Nurseries move plants in nested stacks of plastic crates. Loading the stacks onto trolleys takes two people and hurts their backs. One person should pick four stacks off the floor at once, guide them by hand anywhere round the machine, turn them and set them down. We need a column-mounted pneumatic manipulator for this.

We are a specialist maker selling through dealers, who anchor the machine to a 250 mm concrete floor using a 2-tonne forklift and service it with ordinary tools. The halls are damp, 5 to 40 °C, with dry air at 0.7 to 0.8 MPa from the roof but no electric supply. If the air fails or the operator lets go, the load must stay up. Crates may be released only once set down. EN 14238 applies.

Crates measure 565 x 321 mm and nest 19 high at a 117 mm pitch. The four stacks stand with their long sides together. Each short side has an opening under the lowest deck, 87 mm high over its middle 90 mm.

We cut, weld and machine steel. Our paint oven takes 3.2 m, and no pattern or mould may cost over €2,000.

| Need | Target |
|---|---|
| Volume | 100 a year |
| Payload, four stacks | 250 kg |
| Reach, column to tool centre, at every height | 4,000 mm |
| Nearest tool centre | 1,700 mm or less |
| Lift stroke | 1,000 mm |
| Vertical speed | 0.5 m/s |
| Push to start a full load | 150 N or less |
| Parked arm resists, at tool centre | 75 N |
| Lift controls and stop button, every height | 800 to 1,850 mm above floor |
| Swing radius behind the column | 1,200 mm or less |
| Footprint | 1,000 mm square |
| Mass without crates | 1,800 kg or less |
| Life at full load and reach | 600,000 quarter turns |
| Works cost | €16,000 |

# The design

## What four stacks do to a long arm

The load is 250 kg x 9.81 = 2.45 kN. The fork's mast must stand beside the crates, so their centre lies 382 mm off the tool's axis. With 4,450 mm of reach and the fork pointing outward, the load acts 4.83 m from the column.

- **Column:** 11.9 kN m from the load and about 10 from tool, forearm and elbow make 22. The tail weights take off 2.6, which leaves about 19 kN m.
- **Elbow, forearm sideways:** 2.45 x 2.58 m plus the tool's and forearm's weight gives about 10 kN m.
- **Swivel:** 2.45 x 0.38 m = 0.94 kN m.

## Lifting without losing the feel

| Choice | At the brief's limits | Result |
|---|---|---|
| Rope hoist at the arm's tip | 0.94 kN m tips the fork | A rope cannot resist it |
| Arm on a carriage up the column | 22 kN m over 0.6 m puts 37 kN on each roller pair; 1% drag on both is 0.7 kN | Drowns a 150 N hand |
| Parallelogram, then a level forearm | Only pivots turn | Chosen |
| No tail weights | About 0.73 MPa at full load | Supply may be 0.7 |
| Empty arm fully balanced | About 485 kg more iron | Over 1,800 kg, and nothing lowers the fork |
| Part balance, 342 kg | About 0.25 MPa empty, 0.56 full | Chosen |

The parallelogram keeps the elbow housing level, so the load's lifting moment is 2.45 x 1.8 = 4.4 kN m wherever the elbow points. The bars are 1,800 long and 330 apart. The elbow axis lies 450 further out, and the forearm adds 2,200. Some 380 mm more would make the upper bar and its tail outgrow the paint oven.

One cylinder behind the column pulls the tail down. Its 200 bore less the 40 rod gives 30,160 mm², so 0.7 MPa pulls with 21 kN. On a 480 lever that is 10.1 kN m. Full load needs an estimated 0.56 MPa at worst, and a regulator holds the lift to 0.6 against overload. Polyurethane buffers end the stroke before the nuts on the stop rod meet their block.

The tail carries 100 iron discs of about 3.4 kg each. A fitter lifts them by hand, and one small pattern makes them all. Stacked outside and between the tail plates, they keep the swing radius to 1,050.

## Holding the arm up

The column is a 219 x 20 tube: 19 kN m over 571 cm³ is 33 MPa in the plain wall. The struts' tips press on it and raise the stress about threefold, so their weld toes are ground. They, not the plain tube, set the wall: 12.5 mm would crack too soon beside them.

The head turns on two opposed tapered roller bearings, 560 over their outer faces. They carry about 34 kN each across the axis. The hollow post inside them, 140 over an 80 bore, bends with 79 MPa.

The lift bars are wide boxes, 240 x 120 x 5, because a sideways forearm twists them. If one bar took all 10 kN m, its wall would see 37 MPa.

The forearm is a 120 x 120 x 6 tube, at about 105 MPa at its root weld. A solid block there grips the elbow spindle. The spindle turns in two tapered bearings, 214 over their outer faces, which carry about 47 kN each across the axis.

## Pushed by hand, parked by springs

Slew, elbow and swivel have no motors, which serves the cost aim and the missing electric supply. With the arm straight, a full load feels like about 520 kg at the tool. Starting it at 0.25 m/s² takes 130 N, and the rolling bearings add little.

Spring-set calipers grip a disc at slew and elbow. With 3 kN on two faces and friction of 0.35, the slew brake holds 3 x 2 x 0.35 x 185 mm = 390 N m, or 87 N at the tool. The elbow brake holds 270 N m, or 122 N. The swivel has no brake.

## A fork for unsteady stacks

Each stack rides on one stainless tine, 60 x 30 x 2. A quarter of the load, 613 N, acts 282 mm beyond the tine's seat and bends it with about 51 MPa. Four side arms press the row together at two heights with 308 N each. They only stop toppling.

The handle is about a metre tall, with a button and a lever at each of two heights, 720 apart. One pair is always within reach. So is a stop button: the first, midway between the pairs, rises to 2,037 with the lift, so a second sits 210 below it, in series.

## Air through the turning joints

A swivel coupling on the slew axis feeds the head, so the arm can circle endlessly. A conduit runs from the cabinet along the upper bar, down through the spindle's 50 bore and along the forearm. Six passages between O-rings then cross the tool swivel.

A blocking valve on the cylinder shuts when the controls are released or the air fails. The clamps open only when the cylinder's pressure falls close to the empty arm's, as it does when the crates stand on something.

## Materials and processes

| Pieces | Material | Process and what it asks |
|---|---|---|
| Column, bars, forearm, mast | S355 | Sawn stock tube, welded |
| Base, uprights, tail, elbow and hood plates | S355 | Cut flat, welded; no moulds |
| Hubs, bosses, post | S355 | Turned; bearing seats finished after welding |
| Pivot pins, spindles | 42CrMo4 | Turned, ground |
| Tail discs | Cast iron | Sand cast; draft, relieved back |
| Tines, rails, side arms, brake discs | Stainless 304 | Sawn or laser cut, side arms also bent; bare in damp halls |
| Barrel, pistons | Aluminium 6061 | Turned |
| Cabinet | DC01 sheet | Laser cut, bent |
| Valve box, lid | ABS | Formed from sheet, each over its own simple mould |

Bearings, seals, calipers, valves, fittings, buffers and clamp cylinders are bought.

## Putting it up and keeping it going

The dealer anchors the column with four M20 studs on a 750 square. The post is bolted on, and the head is lowered over it and locked with a nut. Bars, elbow housing, links, stop rod and cylinder are pinned next, then the discs go on. The forearm's spindle rises through the elbow. The tool comes last, on four M10 screws and a dowel that allows one position.

The pivot bearings are sealed and the slew hub has a grease nipple. A clamp cylinder slides out at its rail's end with the tubes left in place. Ordinary tools do, except that the slotted nuts at slew, elbow and swivel need hook spanners, which must come with the machine.

## Against the brief

The changes asked for below are not yet in the model that follows. All of them hold up its release.

| Target | Verdict |
|---|---|
| 250 kg | Not shown: the estimated 0.56 MPa needed at worst is only 7% under the 0.6 available. Seal friction and weighed pieces must go into the sum, and discs be added if it falls short |
| Reach 4,000 | Met: 4,294 at the top, the worst height |
| Nearest 1,700 | Met: 1,668 before the fold bumper touches |
| Stroke 1,000 | Met: 1,098 between buffers |
| 87 mm opening | Met on a level floor, with about 7 to spare: tines span 50 to 80 above it as the buffer touches |
| 0.5 m/s | Missed: the hose burst valve limits full-load lowering to about 0.28. That valve must let through 0.5 / 0.28 = 1.8 times the flow, on an airway wide enough for a burst to trip it even with the arm empty. The levers move the fork at 0.1 at most, which suits lifting off and setting down; faster moves are made by hand with a button held, and the push they take at 0.5 is to be tested |
| 150 N push | To be tested |
| 75 N parked | To be tested; 87 N calculated |
| Controls 800 to 1,850 | Met: lift controls at most 1,677 for the lower pair. The upper stop button runs from 824 to 2,037; when it is above 1,850 the lower one serves, at 1,827 at most |
| Swing 1,200 | Met: 1,050 |
| Footprint 1,000 | Met: 850 |
| 1,800 kg | Met: the pieces add up to about 1,670 |
| 600,000 quarter turns | Column met by estimate: about 1.3 million even if all fall in one quarter. A column wall of 12.5 mm, 396 cm³, would bear about 450,000. Weld life goes with the cube of stress, so the 20 mm wall's 571 cm³ gives 450,000 x (571 / 396)³, for 60 kg more. That outlasts an error of a quarter in the stress at the struts' tips. The life of the forearm's root weld, which each load bends afresh, is still to be worked out |
| Paint oven 3.2 m | Met: upper bar with tail, 2.83 m |
| 250 mm floor, 2-tonne forklift | Anchor depth met, 170, and the 1.7 tonnes go up in pieces. To be tested: the floor's hold, and lifting the head over a post that ends 2.7 m up |
| Load held | Missed if the hose that weighs the load bursts: the fork sinks at 0.06 m/s. It needs a valve at the cylinder that shuts when the pressure in this hose falls well below the empty arm's 0.25 MPa. One that trips on flow could also stop lowering by lever, which uses the same hose. The rest is to be tested |
| Safe release | Missed for light loads: the clamps can open under 0.27 MPa, and the empty arm's 0.25 plus some 16 kg stays below that. They need a second sign that the crates stand |
| EN 14238, damp, 5 to 40 °C | To be tested |
| €16,000; €2,000 a pattern | Not costed; this must be done for 100 a year. Served by hand-moved axes, stock tube, flat plates, one disc pattern and two simple moulds |

Three more dangers must be designed out. Losing all the crates at the worst height sends an estimated 330 J into a top buffer good for little more. A hydraulic shock absorber must take it ahead of the buffer, within the 98 mm of stroke to spare. The empty arm brings 53 J down at 0.5 m/s, but the wider burst valve would let it reach 0.9, with 53 x 1.8² = 172 J on a bottom buffer good for 77. A shock absorber must take that too, and yield to a slow push so that the fork still gets under the crates. A swing into full fold faster than 0.5 m/s must be slowed by hand. The fold ends at 139 degrees, which leaves some 170 mm between crates and cabinet where 5 degrees more would leave about 8. But it must also end on shock absorbers sized for the fastest swing that trials show, which a slow push must still press in to reach the nearest tool centre of 1,668.

design.py (build123d, millimetres) builds the pieces and their assembly, and ends with product, the parts list, where each made piece names the folder of its shop programs. Its other words: bodies: what moves as one, the first standing still; joins: how the copies of a body hold; joints: a tree, each at 0 in the pose drawn; stops: copies that meet at the end of a range; loops: pins that close a linkage; order: each copy with the way it comes from, and how far; show: about six seconds of the product at work; stands: false if it is held, hung or bolted down; mounted: what a wall, door or bench holds; bends: pressed aside as the other moves; carries: the load of its use; yearly: how many are made in a year; spec: the ratings, loads, sizes and flows of such a product; drives: what moves each axis; tools: tool points with their payload; harnesses: wires and cables with their ends, holds and runs, cut to length. Part 1 of 5:

FILE: design.py
"""Column-mounted pneumatic manipulator for 250 kg, with a fork for four stacks of crates."""

from collections import namedtuple
from functools import cache
from itertools import groupby
from math import asin, atan2, cos, degrees, dist, hypot, radians, sin, tan

from build123d import *


PX, NX, PY, NY, UP, DOWN = (1, 0, 0), (-1, 0, 0), (0, 1, 0), (0, -1, 0), (0, 0, 1), (0, 0, -1)
SIDES = (-1, 1)  # near, far
COARSE = {4: 0.7, 5: 0.8, 6: 1, 8: 1.25, 10: 1.5, 12: 1.75, 16: 2, 20: 2.5, 24: 3}
M5, G18, G12 = (5, COARSE[5]), (9.728, 0.907), (20.955, 1.814)  # air ports M5, and ISO 228 G1/8 and G1/2: diameter, pitch
CLEAR = {4: 4.5, 5: 5.5, 6: 6.6, 8: 9, 10: 11, 12: 13.5, 16: 17.5, 20: 21}
SINK = 2.24  # ISO 10642 head over thread diameter
WELD_FIT = 0.4  # an opening over the piece that is welded into it

Drilling = namedtuple("Drilling", "at along d depth tap pitch thread ream sink")


def holes(spots, along, d, depth, ream=False, sink=0):
    return [Drilling(at, along, d, depth, 0, 0, 0, ream, sink) for at in spots]


def taps(spots, along, size, length, depth=0):
    """Tapped holes. size: a coarse metric diameter, or (diameter, pitch)."""
    d, pitch = size if isinstance(size, tuple) else (size, COARSE[size])
    return [Drilling(at, along, round(d - pitch, 1), depth or length + 3 * pitch, d, pitch, length, False, 0) for at in spots]


def polar(r, angle, *z):
    return (r * cos(radians(angle)), r * sin(radians(angle)), *z)


def ring(d, count, z, start=0):
    return [polar(d / 2, start + 360 * k / count, z) for k in range(count)]


def corners(x, y, *z):
    return [(i * x, j * y, *z) for i in SIDES for j in SIDES]


# ---------------------------------------------------------------- axes and pose
PIVOT_Z, BAR_GAP, BAR_L, ELBOW_X, FORE_DROP, FORE_L = 3400, 330, 1800, 450, 310, 2200
BASE_YAW, SLEW, LIFT, FOLD, SWIVEL = -34, -28, 6, -136, 138
LIFT_LOW, LIFT_HIGH = -15.5, 24  # as the stop nuts are set for this fork: the tines stay 11 above the floor; the cylinder's buffers touch at -14.2 and 21.4
FOLD_MAX = 139  # at any lift and swivel the crates stay clear of reservoir and cabinet
CLAMP_STROKE, CLAMP_SPARE = 50, 5  # a side arm's travel away from the crates, and past their nominal width

# ---------------------------------------------------------------- bearings: bore, outside, width, cup width
SLEW_LOW_BRG, SLEW_TOP_BRG = (140, 190, 32, 25), (120, 180, 38, 29)  # ISO 355: 32928 and 32024 X
ELBOW_BRG, SWIVEL_BRG, SWIVEL_TOP_BRG = (90, 125, 23, 18), (50, 72, 15, 12), (45, 68, 15, 12)  # ISO 355: 32918, 32910 and 32909
PIVOT_BRG = (40, 80, 28)  # BS2-2208-2RS
PRESS = 0.03  # mean interference of a bearing ring that is pressed to its shoulder: bores N7, seats m6
# At elbow and swivel the load turns with the spindle, so their cups are pressed in and their cones slide on
SLIP, SMALL_SLIP = 0.05, 0.03  # mean clearance of a cone that slides on, its seat ground to f6: for bores of 80 to 120, and of 30 to 50
SHRINK = 0.08  # mean interference of the slew post in its neck, and of the elbow spindle in its block
Lock = namedtuple("Lock", "d pitch outside high washer key deep")  # DIN 981 nut, DIN 5406 washer and their keyway
SLEW_LOCK, ELBOW_LOCK, SWIVEL_LOCK = Lock(120, 2, 155, 20, 2, 14, 5), Lock(90, 2, 120, 16, 1.75, 10, 4), Lock(45, 1.5, 65, 10, 1.25, 6, 3)
LOCK_RELIEF = 4  # width of the groove between a seat and its locknut's thread
SLEW_SEAL, ELBOW_SEAL, SWIVEL_SEAL = (160, 190, 15), (100, 125, 12), (60, 72, 7)  # DIN 3760

# ---------------------------------------------------------------- base and column
BASE_W, BASE_T, BASE_R, ANCHOR_PITCH = 850, 35, 15, 750
BASE_BORE = 165  # drains the column
ANCHORS = corners(ANCHOR_PITCH / 2, ANCHOR_PITCH / 2, BASE_T)
BASE_HOLES = holes(ANCHORS, DOWN, 25, BASE_T)  # for M20 bonded anchors
# The column bears 1.3 million quarter turns, even if all fall in one quarter, with 250 kg at full reach. The struts' tips press on its wall and set its thickness
COLUMN_D, COLUMN_WALL, COLUMN_TOP, PORT_Z, PORT_D = 219, 20, 1840, 1770, 25
COLUMN_HOLES = holes([(COLUMN_D / 2, 0, PORT_Z - BASE_T)], NX, PORT_D, 2 * COLUMN_WALL)
STRUT_T, STRUT = 15, [(205, 0), (320, 0), (143, 290), (COLUMN_D / 2, 290), (COLUMN_D / 2, 155)]
FLANGE_D, FLANGE_T, FLANGE_BORE = 340, 35, SLEW_LOW_BRG[0] + 0.3
FLANGE_BEVEL = 8  # takes the post's weld in the upper flange, and leads its spigot into the lower one
FLANGE_BOLTS = ring(290, 12, FLANGE_T, 15)
FLANGE_HOLES = holes(FLANGE_BOLTS, DOWN, CLEAR[16], FLANGE_T)
# The post has no shoulder: its lower cone stands on the neck's nose, and it tapers from there. 19 kN m bend it with 80 MPa
POST_Z, POST_D, POST_BORE, LOW_BRG_Z, TOP_BRG_Z, POST_TOP = 1855, SLEW_LOW_BRG[0] + PRESS, 80, 2130, 2690, 2720
POST_SEAT_D, POST_SEAT_Z = SLEW_TOP_BRG[0] - SLIP, TOP_BRG_Z - 46 - POST_Z
POST = [(POST_D, LOW_BRG_Z + 36 - POST_Z), ((POST_D, POST_SEAT_D), POST_SEAT_Z), (POST_SEAT_D, TOP_BRG_Z - LOCK_RELIEF / 2 - POST_Z), (SLEW_LOCK.d, POST_TOP - POST_Z)]
NECK_Z, NECK_D, NECK_H, NECK_BORE, NECK_COLLAR = COLUMN_TOP + 2 * FLANGE_T, 194, 160, 164, 80
NECK = [(NECK_D, NECK_H), (SLEW_SEAL[0], LOW_BRG_Z - NECK_Z)]
NECK_IN = [(NECK_BORE, NECK_H - NECK_COLLAR), (POST_D - SHRINK, NECK_H), (SLEW_LOW_BRG[0] + 2, LOW_BRG_Z - NECK_Z)]  # the collar is shrunk onto the post
DISC_T, DISC_AIR, SLEW_DISC_R, SLEW_DISC_PCD, SLEW_DISC_BORE = 9, 1, 205, 180, SLEW_SEAL[0] + 0.6  # both discs are faced flat, and a released pad stands DISC_AIR off
NECK_HOLES = taps(ring(SLEW_DISC_PCD, 6, NECK_H), DOWN, 6, 15)
SLEW_DISC_HOLES = holes(ring(SLEW_DISC_PCD, 6, DISC_T), DOWN, CLEAR[6], DISC_T, sink=6 * SINK)

# ---------------------------------------------------------------- head
HUB_Z, HUB_D, HUB_BORE, DECK_Z = 2110, 220, 172, 2700
HUB_IN = [(SLEW_LOW_BRG[1] - PRESS, LOW_BRG_Z + SLEW_LOW_BRG[2] - HUB_Z), (HUB_BORE, TOP_BRG_Z - SLEW_TOP_BRG[2] - HUB_Z), (SLEW_TOP_BRG[1] - PRESS, DECK_Z - HUB_Z)]
NIPPLE_THREAD, NIPPLE_ANGLE = (8, 1), 10
HUB_HOLES = taps([polar(HUB_D / 2, NIPPLE_ANGLE, 85)], polar(-1, NIPPLE_ANGLE, 0), NIPPLE_THREAD, 10, 26)
SHELF_Z, SHELF_T, SHELF_R, SHELF_BACK, SHELF_END = 2123, 30, 130, 330, 70
CYL_X, CYL_Z, PIN_D, PIN_PLAY = -270, 2205, 40, 0.04
LEVER, LEVER_DROP = 480, 35  # the drop keeps the balance even over the stroke
LUG_T, LUG_R, LUG_FOOT, EYE_T, END_PLAY = 20, 40, 50, 50, 0.5
LUG_HOLES = holes([(0, 0, LUG_T)], DOWN, PIN_D, LUG_T, ream=True)
CALIPER_REACH, CALIPER_JAW, CALIPER_SCREW_Y, CALIPER_SCREW_Z, CALIPER_FOOT = 63, 20, 45, 60, 10
CALIPER_PORT = (-16, 46, 90)
CALIPER_TAPS = taps([CALIPER_PORT], NY, G18, 8)
PAD_W, PAD_H, PAD_T = 120, 30, 12
PAD_HOLES = taps([(s * CALIPER_SCREW_Y, 0, PAD_T) for s in SIDES], DOWN, 8, PAD_T + 3)
DECK_X, DECK_Y, DECK_T, DECK_BORE, LID_PCD, LID_D, COVER_T = 125, 300, 40, 184, 204, 222, 3
DECK_TOP = DECK_Z + DECK_T
FEED_WAY, TANK_HANGERS, DECK_CLIP_X = (85, -200), [(x, -235) for x in (-105, 15)], 100
VESSEL_AT, VESSEL_D, VESSEL_L, VESSEL_DROP, VESSEL_FOOT = (108, 180), 36, 170, 26, 4  # the pilot vessel hangs under the platform
VESSEL_SCREWS, VESSEL_PORT = [(0, s * (VESSEL_L / 2 + 12)) for s in SIDES], (0, 65, -VESSEL_DROP - VESSEL_D / 2 - 10)
DECK_HOLES = (taps(ring(LID_PCD, 4, DECK_T, 45), DOWN, 6, 12) + holes([(*FEED_WAY, DECK_T)], DOWN, 24, DECK_T)
              + taps([(*at, 0) for at in TANK_HANGERS], UP, 8, 18) + taps([(DECK_CLIP_X, DECK_Y, DECK_T / 2)], NY, 5, 10)
              + taps([(VESSEL_AT[0] + x, VESSEL_AT[1] + y, 0) for x, y in VESSEL_SCREWS], UP, 6, 15))
UPRIGHT_Y, UPRIGHT_T, UPRIGHT_R, UPRIGHT_TAPER, RIM_W = 225, 20, 75, 2.5, 42
UPRIGHT_H = PIVOT_Z - DECK_TOP
COVER_STUDS, STUD_D, UPRIGHT_CLIP, UPRIGHT_TIE = [(s * x, z) for x, z in ((58, -170), (76, -580)) for s in SIDES], 14, (-30, -135), (72, -225)
UPRIGHT_HOLES = (holes([(0, z, UPRIGHT_T) for z in (0, -BAR_GAP)], DOWN, PIN_D, UPRIGHT_T, ream=True)
                 + holes([(*at, UPRIGHT_T) for at in COVER_STUDS], DOWN, CLEAR[6], UPRIGHT_T) + [h for at, d in ((UPRIGHT_CLIP, 5), (UPRIGHT_TIE, 4)) for h in taps([(*at, UPRIGHT_T)], DOWN, d, UPRIGHT_T + 2)])
STUD_HOLES = taps([(0, 0, 0)], UP, 6, 14)
GUSSET_T, GUSSET = 12, [(0, 0), (80, 0), (80, 12), (12, 100), (0, 100)]
WEB_X, WEB_T, WEB_LOW, WEB_SHOULDER, WEB_PEAK = -97, 6, 20, 150, 225  # between the uprights, from the platform's top
WEB = [(s * y, *rest) for s in SIDES for y, *rest in ((UPRIGHT_Y, WEB_LOW), (UPRIGHT_Y, WEB_SHOULDER), (110, WEB_SHOULDER, 20), (25, WEB_PEAK, 20))[::s]]
WEB_SPOTS, WEB_HOLE_D = [(185 * k, 130) for k in (-1, 0, 1)], 12

# air feed above the slew axis
FEED_D, FEED_FOOT, FEED_Z, FEED_BEND, SOCKET_D, SOCKET_H = 14, (66, -UPRIGHT_Y + 7, 3320), 3760, 30, 36, 30
FEED_PATH = [(0, 0, 0), (0, 0, FEED_Z - FEED_FOOT[2]), (hypot(*FEED_FOOT[:2]) - SOCKET_D / 2, 0, FEED_Z - FEED_FOOT[2])]
SOCKET_HOLES = taps([(0, 0, SOCKET_H)], DOWN, G12, SOCKET_H + 4)

# reservoir
TANK_Y, TANK_CAPS, TANK_W, TANK_CAP_T, TANK_SCREW_Y, HANGER_T = -335, (-262, -39), 150, 26, 22, 6
TANK_PORT = (24, TANK_W / 2 + 15, 0)  # the mouth of the elbow on each cap
TANK_Z = DECK_Z - HANGER_T - TANK_W / 2
TANK_SCREWS = [(x, TANK_Y + s * TANK_SCREW_Y) for x in TANK_CAPS for s in SIDES]
HANGER = [(-277, -377, 8), (-24, -377, 8), (35, -260, 20), (35, -215, 8), (-130, -215, 20), (-277, -290, 20)]

# cabinet; on its panel x runs rearward and y upward from the middle
CAB_W, CAB_H, CAB_DEEP, CAB_Y, CAB_Z, CAB_T, CAB_BEND, DOOR_LIP, DOOR_PLAY = 380, 510, 174, 190, 2368, 2, 2, 30, 0.3
CAB_BOLT_X, CAB_BOLT_YS, BRACKET_T = 90, (-78, 192), 15
CAB_BOLTS = [(s * CAB_BOLT_X, y) for y in CAB_BOLT_YS for s in SIDES]
BRACKET = [(-45, 90), (45, 90), (110, 155), (110, CAB_Y), (-110, CAB_Y), (-110, 155)]
BRACKET_HOLES = taps([(s * CAB_BOLT_X, CAB_Y, BRACKET_T / 2) for s in SIDES], NY, 8, 18)
PANEL_T, PANEL = 8, [(-120, -225, 6), (178, -225, 6), (178, 215, 6), (-120, 215, 6)]
VALVE_T, VALVE_PORT_Z, PORT_L = 43, 22, 15
# Ports are (x, y, way, hose). Those that are joined on the panel face the door, so each hose is an arch that is pushed in and pulled out with the valves in place
Valve = namedtuple("Valve", "at size screws ports")
SERVICE = Valve((50, 92), (250, 44), [(-85, 0), (30, 0)], [(-50, 0, UP, 6), (-110, 0, UP, 6), (60, -37, UP, 12), (-112, 22, PY, 8), (-70, 0, UP, 4), (110, 22, PY, 4)])
REGULATORS = [Valve((x, -35), (50, 70), [(-19, 3), (19, 3)], [(0, 53, UP, 6), (0, -46, UP, 6)]) for x in (0, -60)]
SELECTOR = Valve((-30, -170), (90, 40), [(-12, -12), (12, 12)], [(30, 10, UP, 6), (-30, 10, UP, 6), (56, 0, UP, 6), (-45, -10, NX, 4), (-45, 10, NX, 4)])
WEIGH_VALVE = Valve((60, -15), (40, 100), SELECTOR.screws, [(-10, -40, UP, 6), (10, -40, UP, 6), (10, -10, UP, 6), (10, 40, UP, 4), (-10, 40, UP, 4)])
BOOSTER = Valve((110, -170), (70, 70), [(-27, -27), (27, 27)], [(0, 50, UP, 12), (-46, 0, UP, 6), (35, 0, PX, 12)])
PRESSURE_GUARDS = [Valve((x, 160), (80, 40), SELECTOR.screws, [(-8, 10, UP, 4), (30, 10, UP, 4), (-30, -10, UP, 4), (30, -10, UP, 4)]) for x in (0, 100)]
VALVE_SCREWS = [(v.at[0] + x, v.at[1] + y) for v in (SERVICE, *REGULATORS, SELECTOR, WEIGH_VALVE, BOOSTER, *PRESSURE_GUARDS) for x, y in v.screws]
PANEL_HOLES = taps([(*at, PANEL_T) for at in VALVE_SCREWS], DOWN, 5, PANEL_T + 2)
INLET_X, INLET_D, INLET_L, BRAKE_WAY, CAB_GLAND = 155, 24, 35, (-150, -110), (-130, 140)
REAR_GLAND, VESSEL_WAY = (150, 110), (VESSEL_AT[0], VESSEL_AT[1] + VESSEL_PORT[1] - CAB_Y)
DOOR_SCREW_Y, DOOR_SCREW_Z, CLINCH_D = 190, CAB_DEEP - 13, 6.4
BIG_GROMMET, SMALL_GROMMET = (13, 20), (6, 10)  # bore, hole
GASKET_T, GLAND_SEAT = 1.5, 1.25  # a sealing washer, free and squeezed
Gland = namedtuple("Gland", "bore thread flats")
BIG_GLAND, MID_GLAND, SMALL_GLAND, GLAND_PITCH, GLAND_NECK, GLAND_H = Gland(31, 40, 46), Gland(23.2, 32, 38), Gland(14.2, 20, 26), 1.5, 12, 30

# ---------------------------------------------------------------- parallelogram
BAR = (240, 120, 5, 10)  # width, depth, wall, corner
BOSS_D, BOSS_BORE, SPACER_D, SPACER_L, SPACER_BORE, TAIL_SPACER_BORE = 108, 73, 50, 10, PIN_D + 0.2, PIN_D + 1  # spacers are faced to the welded fork's width
CHEEK_Y, CHEEK_T = 150, 10
HEAD_BOSS_L, ELBOW_BOSS_L = 2 * (UPRIGHT_Y - SPACER_L), 2 * (CHEEK_Y - SPACER_L)
TAIL_T = 10
TAIL_Y = BAR[0] / 2 + TAIL_T
PIN_SHORT = 0.25  # at each end, so that the washers clamp plates, spacers, inner rings and distance tube as one stack
# A distance tube is faced to its boss's shoulders, plus the 0.1 that the screws take back; two rings keep it near the axis until the pin is in
DISTANCE_D, DISTANCE_BORE, CENTRING_D, CENTRING_T, CENTRING_IN = 48, PIN_D + 1, BOSS_BORE - 3, 3, 30
HEAD_PIN_L, ELBOW_PIN_L, TAIL_PIN_L, FOOT_PIN_L = (2 * (y - PIN_SHORT) for y in (UPRIGHT_Y + UPRIGHT_T, CHEEK_Y + CHEEK_T, TAIL_Y, EYE_T / 2 + END_PLAY + LUG_T))
PIN_WASHER, LINK_WASHER = (50, 8, 10), (35, 7, 8)  # outside, thickness, screw
LINK_X, LINK_T, STOP_X, STOP_SHANK_D = 600, 15, 218, 50
JOURNAL_D, BUSH_D, TRUNNION_D, TRUNNION_H, PILOT_D, EYE_BUSH_D = 25, 28, 70, 25, 16, 44
STOP_FILLET, STOP_EYE_BUSH_L = 2, 40  # the short bush leaves room for the radius at the stop journal's shoulder
JOURNAL_PLAY = 0.15  # the journals are cut after welding, from the bosses' bores, and this play takes the error that is left
LINK = [(s * x, s * y, r) for s in SIDES for x, y, r in ((34, -205, 32), (58, 0, 700), (34, 205, 32))]
LINK_HOLES = holes([(0, s * BAR_GAP / 2, LINK_T) for s in SIDES], DOWN, BUSH_D, LINK_T, ream=True)
CLIP_OFF, CLIP_FOOT, BAR_CLIPS = 30, 5, [(x, 60, -BAR[1] / 2) for x in (450, 760, 1380)]
LINK_PILOTS = [h for s in SIDES for h in holes([(LINK_X, s * BAR[0] / 2, 0)], (0, -s, 0), PILOT_D, 10)]
BAR_ENDS, NOTCH_D = [(0, 0), (BAR_L, 0)], BOSS_D + WELD_FIT
UPPER_BAR_HOLES = LINK_PILOTS + taps(BAR_CLIPS, UP, 5, 8)
LOWER_BAR_HOLES = LINK_PILOTS + [h for s in SIDES for h in holes([(STOP_X, s * BAR[0] / 2, 0)], (0, -s, 0), STOP_SHANK_D, 10)]

# tail and its weights
WEIGHT_D, WEIGHT_T, WEIGHT_EDGE, WEIGHT_COUNT, WEIGHT_CENTRE, WEIGHT_SPREAD = 165, 29, 2.5, 9, (-760, -80), 130
WEIGHT_ROWS = [(WEIGHT_CENTRE[0] + x, WEIGHT_CENTRE[1] + z) for x, z, _ in ring(2 * WEIGHT_SPREAD, 4, 0, 90)]
INNER_COUNT = 7  # between the tail plates; the room that is left takes the castings' scatter and two thin nuts, which clamp the row and back the near plate
WEIGHT_BORE, WEIGHT_DRAFT, WEIGHT_RELIEF = 23, 1, (54, 136, 11)  # cast, and relieved at the back so that they bear on hub and rim
WEIGHT_WASHER = (21, 44, 8)  # DIN 7349: it spans the cast bore's chamfer, and bears on 850 mm2
STACK_Y = TAIL_Y + WEIGHT_COUNT * WEIGHT_T
TAIL = [(300, 22, 8), (300, 75, 8), (0, 190, 150), (-320, 185, 250), (-815, 108, 85), (-1010, -80, 85), (-760, -330, 85), (-530, -100, 60), (-440, -92, 80), (-330, -35, 150), (-50, -82, 60), (50, -82, 40), (95, -45, 30)]
TAIL_HOLES = holes([(-LEVER, -LEVER_DROP, TAIL_T)], DOWN, PIN_D, TAIL_T, ream=True) + holes([(*at, TAIL_T) for at in WEIGHT_ROWS], DOWN, CLEAR[20], TAIL_T)
STRAP_X, STRAP_W, STRAP_T, EAR_Z, EAR_L, EAR_W = 170, 90, 12, 75, 70, 44
STRAP_Y = TAIL_Y + EAR_W / 2

# lift stop: its nuts back up the buffers in the cylinder, and are reached only when these are pressed right in
BLOCK_X, BLOCK_Z, BLOCK, BLOCK_L, STOP_CHEEK_T = 180, DECK_Z + DECK_T / 2, (50, 50), 104, 25
STOP_Y, STOP_ROD_TOP = -(BAR[0] / 2 + TRUNNION_H + END_PLAY + EYE_T / 2), 59
BLOCK_SCREW = (20, 40, 16, 22, 30, 14)  # ISO 7379: shoulder, its length, thread, its length, head, its height
BLOCK_SEAT = BLOCK_SCREW[1] - STOP_CHEEK_T - 2 * END_PLAY  # the shoulder enters the block, so its thread's neck is not bent
BLOCK_HOLES = [h for s in SIDES for h in taps([(0, 0, s * BLOCK_L / 2)], (0, 0, -s), BLOCK_SCREW[2], 47, 50)] + holes([(0, BLOCK[1] / 2, 0)], NY, BUSH_D, BLOCK[1], ream=True)
STOP_BUSH_BORE = 25  # the rod's thread slides in plastic
STOP_CHEEK_HOLES = holes([(0, 0, STOP_CHEEK_T)], DOWN, BLOCK_SCREW[0] + 0.25, STOP_CHEEK_T)

# lift cylinder, from its foot pin
BORE, BARREL_D, BARREL_Z, BARREL_L, CAP_W, CAP_R, TIE_PITCH = 200, 210, 89, 640, 220, 8, 175
EYE_R, EYE_W, FOOT_L, FOOT_W, ROD_EYE_L = 42, 56, 70, 110, 95
LOW_CAP_T, TOP_CAP_T, TOP_RECESS, RECESS_D = 25, 50, 14, BARREL_D + 0.1
LOW_RECESS, TOP_CAP_Z = FOOT_L + LOW_CAP_T - BARREL_Z, BARREL_Z + BARREL_L - TOP_RECESS
BARREL_GROOVE, RECESS_LEAD = (BARREL_D - 4, BARREL_L - 9, 3.4), 1.5  # the O-ring's groove, and its lead-in on the cap
ROD_D, ROD_PLAY, ROD_L, ROD_END, PISTON_STUD_IN, ROD_THREAD, PISTON_BORE = 40, 0.05, 531, 36, 38, (24, 3), 24.1
GUIDE_D, GUIDE_L, ROD_SEAL_H, CYL_PORT, GUARD_T, GUARD_BEND = 50, 24, 8, (-30, -80), 1.5, 8
GUIDE_PRESS, GUIDE_BORE = 0.07, ROD_D + 0.06  # the bore closes by 0.04 when the guide is pressed in
PISTON_T, PISTON_PLAY, PISTON_SEAL, PISTON_BAND = 46, 1, (184, 28, 11), (197, 7, 15)  # grooves: root, start, width
# Two pistons stand back to back on a stud, so that they seal both ways and leave little dead room at either end
PISTON_SPACER = (50, 25, 134)  # outside, bore, length
PISTON_STACK = 2 * PISTON_T + PISTON_SPACER[2]
ROD_HOLES = taps([(0, 0, 0)], UP, ROD_THREAD, PISTON_STUD_IN + 5)
# A buffer of 1.5 kN/mm sits in each cap. The arm presses it in by 10 mm at the bottom (77 J; the empty arm brings 53 at 0.5 m/s, and crates land first)
LIFT_BUFFER, BUFFER_SEAT = (52, 90, 63), 3  # bore, outside, height
BUFFER_PRESS = 1  # each seat grips its buffer's rim
BUFFER_SEAT_D = LIFT_BUFFER[1] - BUFFER_PRESS
GUARD_Z, GUARD_H, GUARD_SCREW_X, GUARD_EDGE = FOOT_L + 4, 658, 55, 8
CYL_PORT_Z, VENT_AT, WEIGH_PORT = 35, (0, -80), (50, -70)
CAP_TIE = (CAP_W / 2, -20, CYL_PORT_Z)
TIE_RODS = corners(TIE_PITCH / 2, TIE_PITCH / 2)


def guard_taps(z):
    return [h for s in SIDES for h in taps([(i * GUARD_SCREW_X, s * CAP_W / 2, z) for i in SIDES], (0, -s, 0), 5, 10.5)]


LOW_CAP_HOLES = holes([(*at, 0) for at in TIE_RODS], UP, CLEAR[16], LOW_CAP_T) + guard_taps(GUARD_Z + GUARD_EDGE - FOOT_L) + taps([(*VENT_AT, 0)], UP, G12, LOW_CAP_T)
TOP_CAP_HOLES = (holes([(*at, 0) for at in TIE_RODS], UP, CLEAR[16], TOP_CAP_T) + guard_taps(GUARD_Z + GUARD_H - GUARD_EDGE - TOP_CAP_Z)
                 + holes([(*CYL_PORT, 0)], UP, 12, CYL_PORT_Z) + taps([(CYL_PORT[0], -CAP_W / 2, CYL_PORT_Z)], PY, G12, 16, 36) + taps([CAP_TIE], NX, 4, 9)
                 + taps([(*WEIGH_PORT, TOP_CAP_T)], DOWN, G18, 9, TOP_CAP_T - TOP_RECESS))
EYE_BORE = holes([(0, 0, EYE_T)], DOWN, EYE_BUSH_D, EYE_T)
ROD_EYE_HOLES = taps([(0, -ROD_EYE_L, EYE_T / 2)], PY, 24, 42)

# ---------------------------------------------------------------- elbow housing, from the upper outer pin
ELBOW_FRONT, ELBOW_PLATE_T, ELBOW_TOP_Z, ELBOW_LOW_Z, ELBOW_WEB_X = 535, 10, 14, -165, 250
ELBOW_CHEEK = [(-48, 25, 10), (-48, -380, 48), (74, -380, 55), (112, -222, 70), (200, ELBOW_LOW_Z - 3, 40), (ELBOW_FRONT, ELBOW_LOW_Z - 3), (ELBOW_FRONT, 28), (500, 52, 10), (-20, 55, 10)]
ELBOW_CHEEK_HOLES = holes([(0, z, CHEEK_T) for z in (0, -BAR_GAP)], DOWN, PIN_D, CHEEK_T, ream=True)
ELBOW_WEB_H, WEB_CLIP = ELBOW_TOP_Z - ELBOW_LOW_Z - ELBOW_PLATE_T, (0, 135)
ELBOW_WEB_HOLES = taps([(*WEB_CLIP, ELBOW_PLATE_T)], DOWN, 5, ELBOW_PLATE_T + 2)
ELBOW_HUB_D, ELBOW_HUB_BORE, ELBOW_HUB_Z, ELBOW_HUB_H, ELBOW_SEATS = 150, 115, -216, 250, (16, 230)  # seats: the cones' outer faces
ELBOW_HUB_IN = [(ELBOW_BRG[1] - PRESS, ELBOW_SEATS[0] + ELBOW_BRG[2]), (ELBOW_HUB_BORE, ELBOW_SEATS[1] - ELBOW_BRG[2]), (ELBOW_BRG[1] - PRESS, ELBOW_HUB_H)]
ELBOW_DISC_R, ELBOW_DISC_PCD, ELBOW_DISC_BORE, SEAL_RING_H, SEAL_RING_BORE = 148, 138, 106, 22, ELBOW_BRG[0] + 0.1
ELBOW_DISC_SCREWS = ring(ELBOW_DISC_PCD, 6, 0, 30)
ELBOW_HUB_HOLES = taps(ELBOW_DISC_SCREWS, UP, 6, 15)
BUFFER_D, BUFFER_H, BUFFER_R, BUFFER_GIVE = 25, 25, 125, 2  # the caliper's body meets these in the fold's last degree
BUFFERS = [polar(BUFFER_R, s * (180 - FOLD_MAX - degrees(asin((CALIPER_JAW + BUFFER_D / 2 - BUFFER_GIVE) / BUFFER_R))), DISC_T) for s in SIDES]
ELBOW_DISC_HOLES = holes(ELBOW_DISC_SCREWS, UP, CLEAR[6], DISC_T, sink=6 * SINK) + taps(BUFFERS, DOWN, 8, DISC_T + 3)


def by_forearm(fold, along, off):
    """A point off the flank of the forearm when it is folded so far, from the elbow axis."""
    return tuple(Vector(along, FORE[0] / 2 + off).rotate(Axis.Z, fold))[:2]


# The fold ends on a bridge between the cheeks. The forearm's flank presses a bumper in by 17.5 mm, which takes 55 J (the rated load at 0.5 m/s), before it meets a steel horn
FORE, FOLD_TOUCH, BUMPER_D, BUMPER_H, BUMPER_R, BUMPER_STUD, FOLD_STOP_T = (120, 120, 6, 12), 136, 50, 45, 335, (10, 20), 25
BRIDGE_BACK, BRIDGE_FOOT = 64 - ELBOW_X, 36  # the foot runs past the cheek's front edge, so that the bumper's seat can stand out beyond it
FOLD_STOP_HALF = [(-300, 40, 20), (*by_forearm(FOLD_MAX, BUMPER_R - 67, 0), 2), (*by_forearm(FOLD_MAX, BUMPER_R - 37, 0), 2), (*by_forearm(FOLD_TOUCH, BUMPER_R - 37, BUMPER_H), 8),
                  by_forearm(FOLD_TOUCH, BUMPER_R + 32, BUMPER_H), (BRIDGE_BACK + BRIDGE_FOOT, CHEEK_Y), (BRIDGE_BACK, CHEEK_Y), (BRIDGE_BACK, 105, 20), (-342, 45, 20)]
FOLD_STOP = [(x, s * y, *r) for s in SIDES for x, y, *r in FOLD_STOP_HALF[::s]]
BUMPER_SEAT = by_forearm(FOLD_TOUCH, BUMPER_R, BUMPER_H)
FOLD_STOP_HOLES = [h for s in SIDES for h in taps([(BUMPER_SEAT[0], s * BUMPER_SEAT[1], FOLD_STOP_T / 2)], polar(1, s * (FOLD_TOUCH + 90), 0), BUMPER_STUD[0], BUMPER_STUD[1] + 3)]

# ---------------------------------------------------------------- forearm, from the elbow axis
FORE_BACK, FORE_END, TIP_T = CALIPER_REACH - ELBOW_DISC_R, 2032, 8
ROOT_X, ROOT_SPIGOT_L, ROOT_LEAD = 60, 8, 1  # the root is a solid block; the tube is butt-welded to it over a spigot
ROOT_SPIGOT = (FORE[0] - 2 * FORE[2] - WELD_FIT, FORE[1] - 2 * FORE[2] - WELD_FIT, FORE[3] - FORE[2])
SPINDLE_Z, SPINDLE_BORE, HUB_ON_FORE = -68, 50, FORE_DROP + ELBOW_HUB_Z
ELBOW_LOCK_Z = HUB_ON_FORE + ELBOW_SEATS[1] + SEAL_RING_H
FORE_SEAT_D, SPINDLE_HEAD_D, ELBOW_CONE_Z = ELBOW_BRG[0] + 1, 104, HUB_ON_FORE + ELBOW_SEATS[0]
# The forearm hangs on the spindle's head, and the lower cone stands on a spacer: no shoulder or weld lies where the spindle bends
# Its two seats are ground, and between them it is relieved, so that it passes the lower cone freely
ELBOW_SEAT_D, ELBOW_WAIST_D, ELBOW_WAIST, SEAT_LEAD = ELBOW_BRG[0] - SLIP, ELBOW_BRG[0] - 1, (135, 299), 6
ELBOW_SPINDLE = [(SPINDLE_HEAD_D, -FORE[1] / 2), (FORE_SEAT_D + SHRINK, FORE[1] / 2 - SEAT_LEAD), ((FORE_SEAT_D + SHRINK, ELBOW_SEAT_D), FORE[1] / 2), (ELBOW_SEAT_D, ELBOW_WAIST[0]),
                 ((ELBOW_SEAT_D, ELBOW_WAIST_D), ELBOW_WAIST[0] + SEAT_LEAD), (ELBOW_WAIST_D, ELBOW_WAIST[1] - SEAT_LEAD), ((ELBOW_WAIST_D, ELBOW_SEAT_D), ELBOW_WAIST[1]),
                 (ELBOW_SEAT_D, ELBOW_LOCK_Z - LOCK_RELIEF / 2), (ELBOW_LOCK.d, ELBOW_LOCK_Z + 22)]
FORE_CLIPS, FORE_WAYS = [(x, 15, -FORE[1] / 2) for x in (190, 1038, 1928)], [(77, FORE[0] / 2, 0), (1928, FORE[0] / 2, -35)]
FORE_HOLES = taps(FORE_CLIPS, UP, 5, 9) + holes(FORE_WAYS, NY, SMALL_GROMMET[1], 10)
HEEL_HOLES = taps([(FORE_BACK, s * CALIPER_SCREW_Y, HUB_ON_FORE - DISC_T / 2 - CALIPER_SCREW_Z) for s in SIDES], PX, 8, 14)
NOSE_X, NOSE_Y, NOSE_L, NOSE_TAPER, CHIN_L = FORE_END + TIP_T, FORE[0] / 2 - TIP_T, 110, 9, 104
TIP_D, TIP_BORE, TIP_Z, TIP_RECESS, TIP_PCD = 124, 76, -10, 3, 92
TIP_H = FORE[1] / 2 - TIP_Z
CHIN_SLOPE = degrees(atan2(FORE[1] / 2 + TIP_Z, NOSE_L * cos(radians(NOSE_TAPER))))
BAND_T, BAND_W, BAND_Z, BAND_ARC, BAND_MID, BAND_SCREWS = 2, 44, 22, 140, 30, (-30, 90)
TIP_HOLES = holes(ring(TIP_PCD, 6, TIP_H), DOWN, CLEAR[8], TIP_H) + [h for a in BAND_SCREWS for h in taps([polar(TIP_D / 2, a, BAND_Z - TIP_Z)], polar(-1, a, 0), 5, 11)]
BAND_HOLES = [h for a in BAND_SCREWS for h in holes([polar(TIP_D / 2 + BAND_T, a - BAND_MID, 0)], polar(-1, a - BAND_MID, 0), CLEAR[5], 4)]

# tool swivel with its six air passages
PASSAGES = {"supply": 8, "landed": 4, "up": 4, "down": 4, "brake": 4, "float": 4}  # from the lowest, with their hoses
SIGNALS = len(PASSAGES) - 1
SWIVEL_D, SWIVEL_LOW, SWIVEL_TOP, SWIVEL_SEAT, UNION_D, UNION_GROOVE_D = 108, -122, TIP_Z + TIP_RECESS, -114, 50.2, 54.4  # the O-rings are squeezed by a tenth
UNION_Z, UNION_PITCH, AIR_D, AIR_R, CROSS_D, AIR_ANGLES = -93.5, 10.5, 8.5, 15, 4.2, [60 * k for k in (0, -1, 1, -2, 2, 3)]
PORT_ANGLES = [28 * k for k in (-1, 1, 0, 1, 0, 1)]  # staggered round the housing: each fitting stands 21 or more from the next, and takes a spanner by itself
ORING_ZS = [UNION_Z + k * UNION_PITCH for k in range(len(PASSAGES) + 1)]
AIR_ZS, AIR_SPOTS = [z + UNION_PITCH / 2 for z in ORING_ZS[:-1]], [polar(AIR_R, a) for a in AIR_ANGLES]
AIR_THREADS, BRAKE_Z = [G18 if d > 4 else M5 for d in PASSAGES.values()], AIR_ZS[list(PASSAGES).index("brake")]
SWIVEL_PORTS = [([polar(SWIVEL_D / 2, a, z)], polar(-1, a, 0)) for a, z in (*zip(PORT_ANGLES, AIR_ZS), (180, BRAKE_Z))]
TOP_CONE_Z = SWIVEL_TOP - SWIVEL_TOP_BRG[2]
SWIVEL_IN = [(SWIVEL_BRG[1] - PRESS, SWIVEL_SEAT + SWIVEL_BRG[2]), (65, SWIVEL_SEAT + SWIVEL_BRG[2] + 2), (UNION_D, TOP_CONE_Z - 2), (61, TOP_CONE_Z), (SWIVEL_TOP_BRG[1] - PRESS, SWIVEL_TOP)]
SWIVEL_GROOVES = [(UNION_GROOVE_D, z - w / 2, w) for zs, w in ((ORING_ZS, 3.2), (AIR_ZS, 4.4)) for z in zs]
SWIVEL_HOLES = (taps(ring(TIP_PCD, 6, SWIVEL_TOP), DOWN, 8, 14) + taps(*SWIVEL_PORTS[0], G18, 9) + holes(*SWIVEL_PORTS[0], CROSS_D, 28)
                + [h for mouth in SWIVEL_PORTS[1:] for h in taps(*mouth, M5, 8, 28)])
TOOL_FLANGE_D, TOOL_FLANGE_Z, TOOL_FLANGE_T, NECK_FLANGE_T, SPIGOT_D, SPIGOT_H = 150, -144, 16, 11, 46, 4
# After welding, neck and flange are faced as one, and register and seats are cut from that face. The flanges bear, the spigot stays clear, and the rings are squeezed by a quarter
NECK_FACING, REGISTER_H, PORT_SEAT = 1, SPIGOT_H + 0.1, (13, 1.4)
NECK_FLANGE_D = TOOL_FLANGE_D - 1  # goes into the vise
DOWEL_AT, DOWEL_D = (60, 0), 8  # it enters before the spigot, so the tool goes on one way round only
# Thread and keyway pass clear inside the O-rings, and a cone leads them onto the ground land, whose cross holes are countersunk
LAND_D, LAND_TOP, TOP_SEAT_D = SWIVEL_BRG[0] - SMALL_SLIP, ORING_ZS[-1] + 2.5, SWIVEL_TOP_BRG[0] - SMALL_SLIP
TOOL_SPINDLE = [(SPIGOT_D - 0.05, TOOL_FLANGE_Z), (TOOL_FLANGE_D, TOOL_FLANGE_Z + TOOL_FLANGE_T), (SWIVEL_SEAL[0], SWIVEL_SEAT),
                (LAND_D, LAND_TOP), ((LAND_D, TOP_SEAT_D), TOP_CONE_Z - 1), (TOP_SEAT_D, SWIVEL_TOP - LOCK_RELIEF / 2), (SWIVEL_LOCK.d, 10)]
TOOL_SCREWS = corners(20, 61, TOOL_FLANGE_Z)  # from below, beside the hood
NECK_FLANGE_HOLES = holes([(x, y, 0) for x, y, _ in TOOL_SCREWS], UP, CLEAR[10], NECK_FLANGE_T) + holes([(*DOWEL_AT, NECK_FLANGE_T)], DOWN, DOWEL_D, NECK_FLANGE_T, ream=True)
TOOL_SPINDLE_HOLES = (taps(TOOL_SCREWS, UP, 10, TOOL_FLANGE_T + 3) + holes([(*DOWEL_AT, TOOL_FLANGE_Z)], UP, DOWEL_D + 0.2, 11)
                      + [h for at, z, a in zip(AIR_SPOTS, AIR_ZS, AIR_ANGLES) for h in holes([(*at, TOOL_FLANGE_Z - SPIGOT_H)], UP, AIR_D, z + 3 - TOOL_FLANGE_Z + SPIGOT_H)
                         + holes([polar(LAND_D / 2, a, z)], polar(-1, a, 0), CROSS_D, LAND_D / 2 - AIR_R, sink=CROSS_D + 2)])

# ---------------------------------------------------------------- tool: x toward the operator, z from the forearm's middle
TOOL_NECK_W, HOOD_TOP, HOOD_LOW, HOOD_BACK, HOOD_FRONT, HOOD_W, CROWN_T, HOOD_T, FRONT_T = 80, -240, -890, -64, 124, 104, 15, 8, 6
NECK_PORTS = [(-TOOL_NECK_W / 2, y, z) for (_, y), z in zip(AIR_SPOTS, (-80, -64, -54, -44, -34, -22))]
TOOL_NECK_HOLES = [h for (x, y), at, size in zip(AIR_SPOTS, NECK_PORTS, AIR_THREADS) for h in holes([(x, y, -SPIGOT_H)], DOWN, AIR_D, -at[2]) + taps([at], PX, size, 9, round(TOOL_NECK_W / 2 + x))]
MAST, MAST_X, MAST_TOP, MAST_LOW = (120, 80, 4, 8), 20, HOOD_TOP - CROWN_T, -2380
MAST_BACK, MAST_FRONT, MAST_Y = MAST_X - MAST[0] / 2, MAST_X + MAST[0] / 2, MAST[1] / 2
HOOD_H = MAST_TOP - HOOD_LOW
HOOD_SIDE = [(HOOD_BACK, 0), (HOOD_BACK, -240, 150), (-30, -345, 150), (-30, -HOOD_H, 5), (HOOD_FRONT, -HOOD_H), (HOOD_FRONT, 0)]
HOOD_PLUG, HOOD_PLUG_D = (-22, -66), 16  # plug weld onto the mast
WINDOW_D, WINDOW_ZS = 74, [-422 - 103 * k for k in range(4)]
RAIL, RAIL_L, RAIL_ZS = (30, 60, 2, 4), 1500, (-994, -1985)
RAIL_X = MAST_BACK - RAIL[0] / 2
FOOT_PIN_Z, FOOT_PIN_D, FOOT_PIN_BORE, FEELER_Z, FLAP_Z, FEELER_SCREW_Y, CRATE_X = -2131, 25, 25.25, -2345, -2268, 22, -100
MAST_TIES = [(66, -1080), (66, -1400), (38, -1120), (50, -1560), (66, -1870)]
FAR_TIES = (-1080, -1370, -1660)  # for the clamps' conduit
MAST_HOLES = (holes([(0, -MAST_Y, FOOT_PIN_Z - MAST_LOW)], PY, FOOT_PIN_BORE, MAST[1]) + taps([(0, MAST_Y, z - MAST_LOW) for z in FAR_TIES], NY, 4, 6)
              + taps([(-MAST[0] / 2, s * FEELER_SCREW_Y, z - MAST_LOW) for z in (FEELER_Z, FLAP_Z) for s in SIDES], PX, 4, 6)
              + taps([(x - MAST_X, -MAST_Y, z - MAST_LOW) for x, z in MAST_TIES], PY, 4, 6))
FLAP_T, FLAP_W, FLAP_BEND, FLAP_FREE = 0.8, 110, 4, 10  # drawn pressed by the crates; free, it stands 10 degrees out and lets the plunger go by 12 mm, so crates 20 mm short of home still switch it
FLAP = [(-FLAP_T / 2, 12), (-FLAP_T / 2, -20), (CRATE_X - MAST_BACK + FLAP_T / 2, -32), (CRATE_X - MAST_BACK + FLAP_T / 2, -192)]
BEAM, BEAM_L, BEAM_Z, SOLE_T, SADDLE_Y, SADDLE = (100, 60, 4, 8), 1180, -2530, 10, 76, (138, 96)
BEAM_TOP = BEAM_Z + BEAM[1] / 2
FOOT_H = FOOT_PIN_Z - BEAM_TOP - SOLE_T
FOOT_CHEEK = [(-64, 63, 60), (-64, -40, 60), (-38, -85, 80), (-38, -254, 30), (-16, -284, 20), (-66, -340), (-66, -FOOT_H), (66, -FOOT_H), (66, -340), (44, -284, 25), (92, -220, 50), (46, -100, 100), (64, -40, 60), (64, 63, 60)]
FOOT_RIB = [(0, 0), (26, 0), (26, 20), (6, 72), (0, 72)]
TINE, TINE_BACK, TINE_TIP, TINE_PITCH, TINE_MITRE, TINE_CAP_L = (60, 30, 2, 4), 62, -685, 322, 45, 40
TINE_YS = [(k - 1.5) * TINE_PITCH for k in range(4)]
TINE_PLATE, TINE_BOLTS, SEAT_T, GUIDE_T, GUIDE_BEND = (132, 106), corners(55, 43), 8, 5, 8
SEAT_HOLES = taps([(*at, SEAT_T) for at in TINE_BOLTS], DOWN, 8, SEAT_T + 3)
TINE_SEAT = [(x, s * y, 4) for s in SIDES for x, y in ((TINE_PLATE[0] / 2, TINE_PLATE[1] / 2), (-TINE_PLATE[0] / 2, TINE_PLATE[1] / 2), (CRATE_X - MAST_X, 38))[::s]]  # its tongue is the back stop of each stack
GUIDE_X = CRATE_X - MAST_X + GUIDE_T
GUIDE = [(TINE_PLATE[0] / 2, GUIDE_T / 2), (GUIDE_X - GUIDE_T / 2, GUIDE_T / 2), (GUIDE_X - GUIDE_T / 2, 275), (GUIDE_X + 20, 315)]
BRACE = [(GUIDE_X, 240), (GUIDE_X, 185), (-18, GUIDE_T), (12, GUIDE_T)]

# side arms, from the middle of their rail
CARRIAGE_Y, CARRIAGE, CARRIAGE_T, CARRIAGE_BOLTS, SLIDE_T, SLIDE_PLAY = 646, (85, 96), 6, corners(32, 38), 19, 0.4
SLEEVE_D, SLEEVE_BORE, SLEEVE_L = 12, 7, 10
SLOT_W = SLEEVE_D + 3 * SLIDE_PLAY
CLAMP_CYL_Y, CLAMP_CYL_L, CLAMP_CYL_SCREWS = 478, 150, (498, 590)
# The tubes lie outside, on the rail's back, and their fittings screw in through its wall. A cylinder slides out at the rail's end with the tubes left in place
CLAMP_PORT_Y, CLAMP_PORT_Z, BANJO_HOLE_D, RAIL_TIES = 490, 10, 14, (170, 390)
RAIL_HOLES = (holes([(RAIL[0] / 2, 0, s * y) for s in SIDES for y in CLAMP_CYL_SCREWS], NX, CLEAR[5], 4)
              + holes([(-RAIL[0] / 2, *at) for at in corners(CLAMP_PORT_Z, CLAMP_PORT_Y)], PX, BANJO_HOLE_D, 4)
              + taps([(-RAIL[0] / 2, 0, s * y) for s in SIDES for y in RAIL_TIES], PX, 4, 4))
ARM_PLATE_HOLES = taps([(*at, CARRIAGE_T) for at in CARRIAGE_BOLTS], DOWN, 6, CARRIAGE_T + 2)
SLIDE_HOLES = holes([(*at, SLIDE_T) for at in CARRIAGE_BOLTS], DOWN, CLEAR[6], SLIDE_T) + holes([(0, 0, SLIDE_T)], DOWN, SLEEVE_D + 0.5, SLIDE_T)
SIDE_ARM, SIDE_ARM_W, ARM_RIB = [(0, 0), (-390, 0), (-460, 14)], 60, [(0, 0), (0, 24), (-380, 8), (-380, 0)]
CLAMP_T, MAST_CLAMP, MAST_CLAMP_BOLTS, POST_CLAMP, POST_CLAMP_BOLTS = 8, (114, 94), corners(45, 35), (74, 86), corners(25, 31)

# handle frame
HANDLE_X, HANDLE_Z, HANDLE_Y, HANDLE_H, HANDLE_D, HANDLE_BEND, TUBE_WALL = 320, -1785, 308, 490, 28, 60, 2
HANDLE_PATH = [(0, 0, -HANDLE_H), (0, HANDLE_Y, -HANDLE_H), (0, HANDLE_Y, HANDLE_H), (0, 0, HANDLE_H)]
STAY_D, STAY_OFF, STAY_Y, STAY_BEND, STAY_PITCH, BUTTON_ZS = 20, 85, 298, 50, 30, (-360, 0, 360)
LOW_STOP_Z = -210  # at the top of the lift the first stop button is 2037 above the floor, and this second one 1827
STAY_PATH = [(STAY_OFF, -STAY_OFF, -HANDLE_H), (0, 0, 60 - HANDLE_H), (0, 0, HANDLE_H - 60), (STAY_OFF, -STAY_OFF, HANDLE_H)]

STAY_HOLES = (holes([(STAY_OFF, -STAY_OFF - 15, s * HANDLE_H) for s in SIDES], PY, HANDLE_D, 50)
              + holes([(0, STAY_D / 2, (k + 0.5) * STAY_PITCH) for k in range(-13, 13)], NY, CLEAR[5], STAY_D))
SQUARE, TAB, TAB_T, TAB_BOLT_Z, REACH_L = (40, 40, 2, 4), (40, 60), 12, HANDLE_H - 36, 172
POST_X, POST_L = HANDLE_X + (SQUARE[0] - HANDLE_D) / 2, 2 * HANDLE_H - HANDLE_D - 2
POST_SPACER_D, POST_SPACER_L = 18, SQUARE[0] - 2 * SQUARE[2]
HANDLE_POST_HOLES = holes([(SQUARE[0] / 2, 0, s * TAB_BOLT_Z) for s in SIDES], NX, CLEAR[8], SQUARE[0])
BUTTON_BLOCK, BUTTON_BLOCK_L, BUTTON_BACK, BUTTON_THREAD = (45, 50), 50, 22, (22, 1.5)
BUTTON_BLOCK_HOLES = (taps([(0, 0, 0)], UP, BUTTON_THREAD, 20, BUTTON_BLOCK_L)
                      + taps([(BUTTON_BLOCK[0] / 2, s * STAY_PITCH / 2, BUTTON_BACK) for s in SIDES], NX, 5, 11.5))

# valve box, from its rim toward its back; formed from sheet with a lapped lid
BOX, BOX_DEEP, BOX_Z, BOX_WALL, BOX_DRAFT, BOX_EDGE, LID_DEEP, LID_LAP, LID_OVER = (256, 396, 28), 120, -365, 3, 3, 14, 38, 14, 4.8
BOX_X = HOOD_FRONT + FRONT_T + GASKET_T  # rubber washers take up the formed wall's scatter
WALL_OVER = 0.3  # formed walls come out up to this much over their size
BOX_SCREWS, BACK_GLANDS, DROP_GLANDS = [(s * 30, y) for y in (70, -108) for s in SIDES], ((80, 148), (-80, -148)), ((68, 62), (18, 52))
HINGE_Y, HINGE_L, HINGE_PITCH, HINGE_LEAVES = 140, 56, 36, ((-13, 2), (19, -2.5))  # leaves: screw line and outer face, from the lid's rim
LID_HALF, HINGE_YS = BOX[0] / 2 + LID_OVER, [s * HINGE_Y + j * HINGE_PITCH / 2 for s in SIDES for j in SIDES]
HINGE_HOLES = [h for z, x in HINGE_LEAVES for h in holes([(x, s * HINGE_PITCH / 2, z) for s in SIDES], PX, 4, 6)]


def box_floor(x, z):
    return (x, z * tan(radians(BOX_DRAFT)) - BOX[1] / 2, z)


BOX_FLOOR_IN = (0, cos(radians(BOX_DRAFT)), -sin(radians(BOX_DRAFT)))
BREATHER_D, BREATHER_Z = 6, 60
BREATHER_HOLES = holes([(BOX[0] / 2 - BREATHER_Z * tan(radians(BOX_DRAFT)), 17, BREATHER_Z)], (-cos(radians(BOX_DRAFT)), 0, -sin(radians(BOX_DRAFT))), BREATHER_D, 6)
BOX_HOLES = (BREATHER_HOLES + holes([(*at, BOX_DEEP) for at in BOX_SCREWS], DOWN, CLEAR[6], 6) + holes([(*at, BOX_DEEP) for at in BACK_GLANDS], DOWN, MID_GLAND.thread + 0.5, 6)
             + [h for at, g in zip(DROP_GLANDS, (BIG_GLAND, SMALL_GLAND)) for h in holes([box_floor(*at)], BOX_FLOOR_IN, g.thread + 0.5, 6)]
             + holes([(-BOX[0] / 2, s * HINGE_Y, LID_LAP / 2) for s in SIDES], PX, 2.7, 6) + holes([(BOX[0] / 2, y, LID_LAP - HINGE_LEAVES[0][0]) for y in HINGE_YS], NX, 2.7, 6))
BOX_LID_HOLES = holes([(LID_HALF, s * HINGE_Y, LID_LAP / 2) for s in SIDES], NX, 4, 6) + holes([(-LID_HALF, y, HINGE_LEAVES[1][0]) for y in HINGE_YS], PX, 2.7, 6)
LID_PAD = (9, 2)  # a rubber washer fills the lap under each closing screw
SCREW_BOSS = (8, 12, 9)  # solvent-welded behind each tapping screw
SCREW_BOSS_HOLES = holes([(-0.5 * tan(radians(BOX_DRAFT)), 0, -0.5)], (sin(radians(BOX_DRAFT)), 0, cos(radians(BOX_DRAFT))), 2.7, 10)

CRATE, CRATE_PITCH, CRATE_RIM, CRATE_FOOT, CRATE_COUNT = (565, 321), 117, 40, 87, 19


# ================================================================ features
def aim(at, way):
    """A place whose z points along way."""
    return Location(Plane(at, z_dir=way))


def peg(at, way, d, length, mode=Mode.ADD):
    with Locations(aim(at, way)):
        Cylinder(d / 2, length, align=(Align.CENTER, Align.CENTER, Align.MIN), mode=mode)


def block(xs, ys, zs, mode=Mode.ADD):
    with Locations((xs[0], ys[0], zs[0])):
        Box(xs[1] - xs[0], ys[1] - ys[0], zs[1] - zs[0], align=Align.MIN, mode=mode)


def hexagon(flats, z, high, mode=Mode.ADD):
    with BuildSketch(Plane.XY.offset(z)) as face:
        RegularPolygon(flats / 2, 6, major_radius=False)
    extrude(face.sketch, high, mode=mode)


def drill(drillings):
    cuts = []
    for h in drillings:
        steps = [(h.tap / 2, 0), (h.tap / 2, h.thread), (h.d / 2, h.thread)] if h.tap else [(h.sink / 2, 0), (h.d / 2, (h.sink - h.d) / 2)] if h.sink else [(h.d / 2, 0)]
        across = Plane(h.at, z_dir=h.along)
        with BuildSketch(Plane(h.at, across.x_dir, -across.y_dir)) as half:
            Polygon((0, 0), *steps, (h.d / 2, h.depth), (0, h.depth + 0.3 * h.d), align=None)
        cuts.append(revolve(half.sketch, Axis(h.at, h.along), mode=Mode.PRIVATE))
    if cuts:
        add(cuts, mode=Mode.SUBTRACT)


def outline(points):
    """A face through corners (x, y) or (x, y, radius)."""
    if sum(a[0] * b[1] - a[1] * b[0] for a, b in zip(points, points[1:] + points[:1])) < 0:
        points = points[::-1]
    with BuildSketch() as face:
        Polygon(*[p[:2] for p in points], align=None)
        for p in points:
            if len(p) > 2:
                fillet(face.vertices().sort_by_distance(p[:2])[0], p[2])
    return face.sketch


def pierce(spots, d):
    with Locations(*[at[:2] for at in spots]):
        Circle(d / 2, mode=Mode.SUBTRACT)


def folded(points, t, r):
    """The section of a sheet whose middle follows the points, bent to the inside radius r."""
    spots = [Vector(p) for p in points]
    lefts = [Vector(a.Y - b.Y, b.X - a.X).normalized() for a, b in zip(spots, spots[1:])]
    faces = {-1: [], 1: []}
    for at, a, b in zip(spots, lefts[:1] + lefts, lefts + lefts[-1:]):
        for side, face in faces.items():
            corner, turn = at + (a + b) * (side * t / 2 / (1 + a.dot(b))), a.cross(b).Z
            face.append((corner.X, corner.Y, r if side * turn > 0 else r + t) if abs(turn) > 1e-6 else (corner.X, corner.Y))
    return outline(faces[-1] + faces[1][::-1])


def hollow_section(w, h, wall, r):
    RectangleRounded(w, h, r)
    RectangleRounded(w - 2 * wall, h - 2 * wall, r - wall, mode=Mode.SUBTRACT)
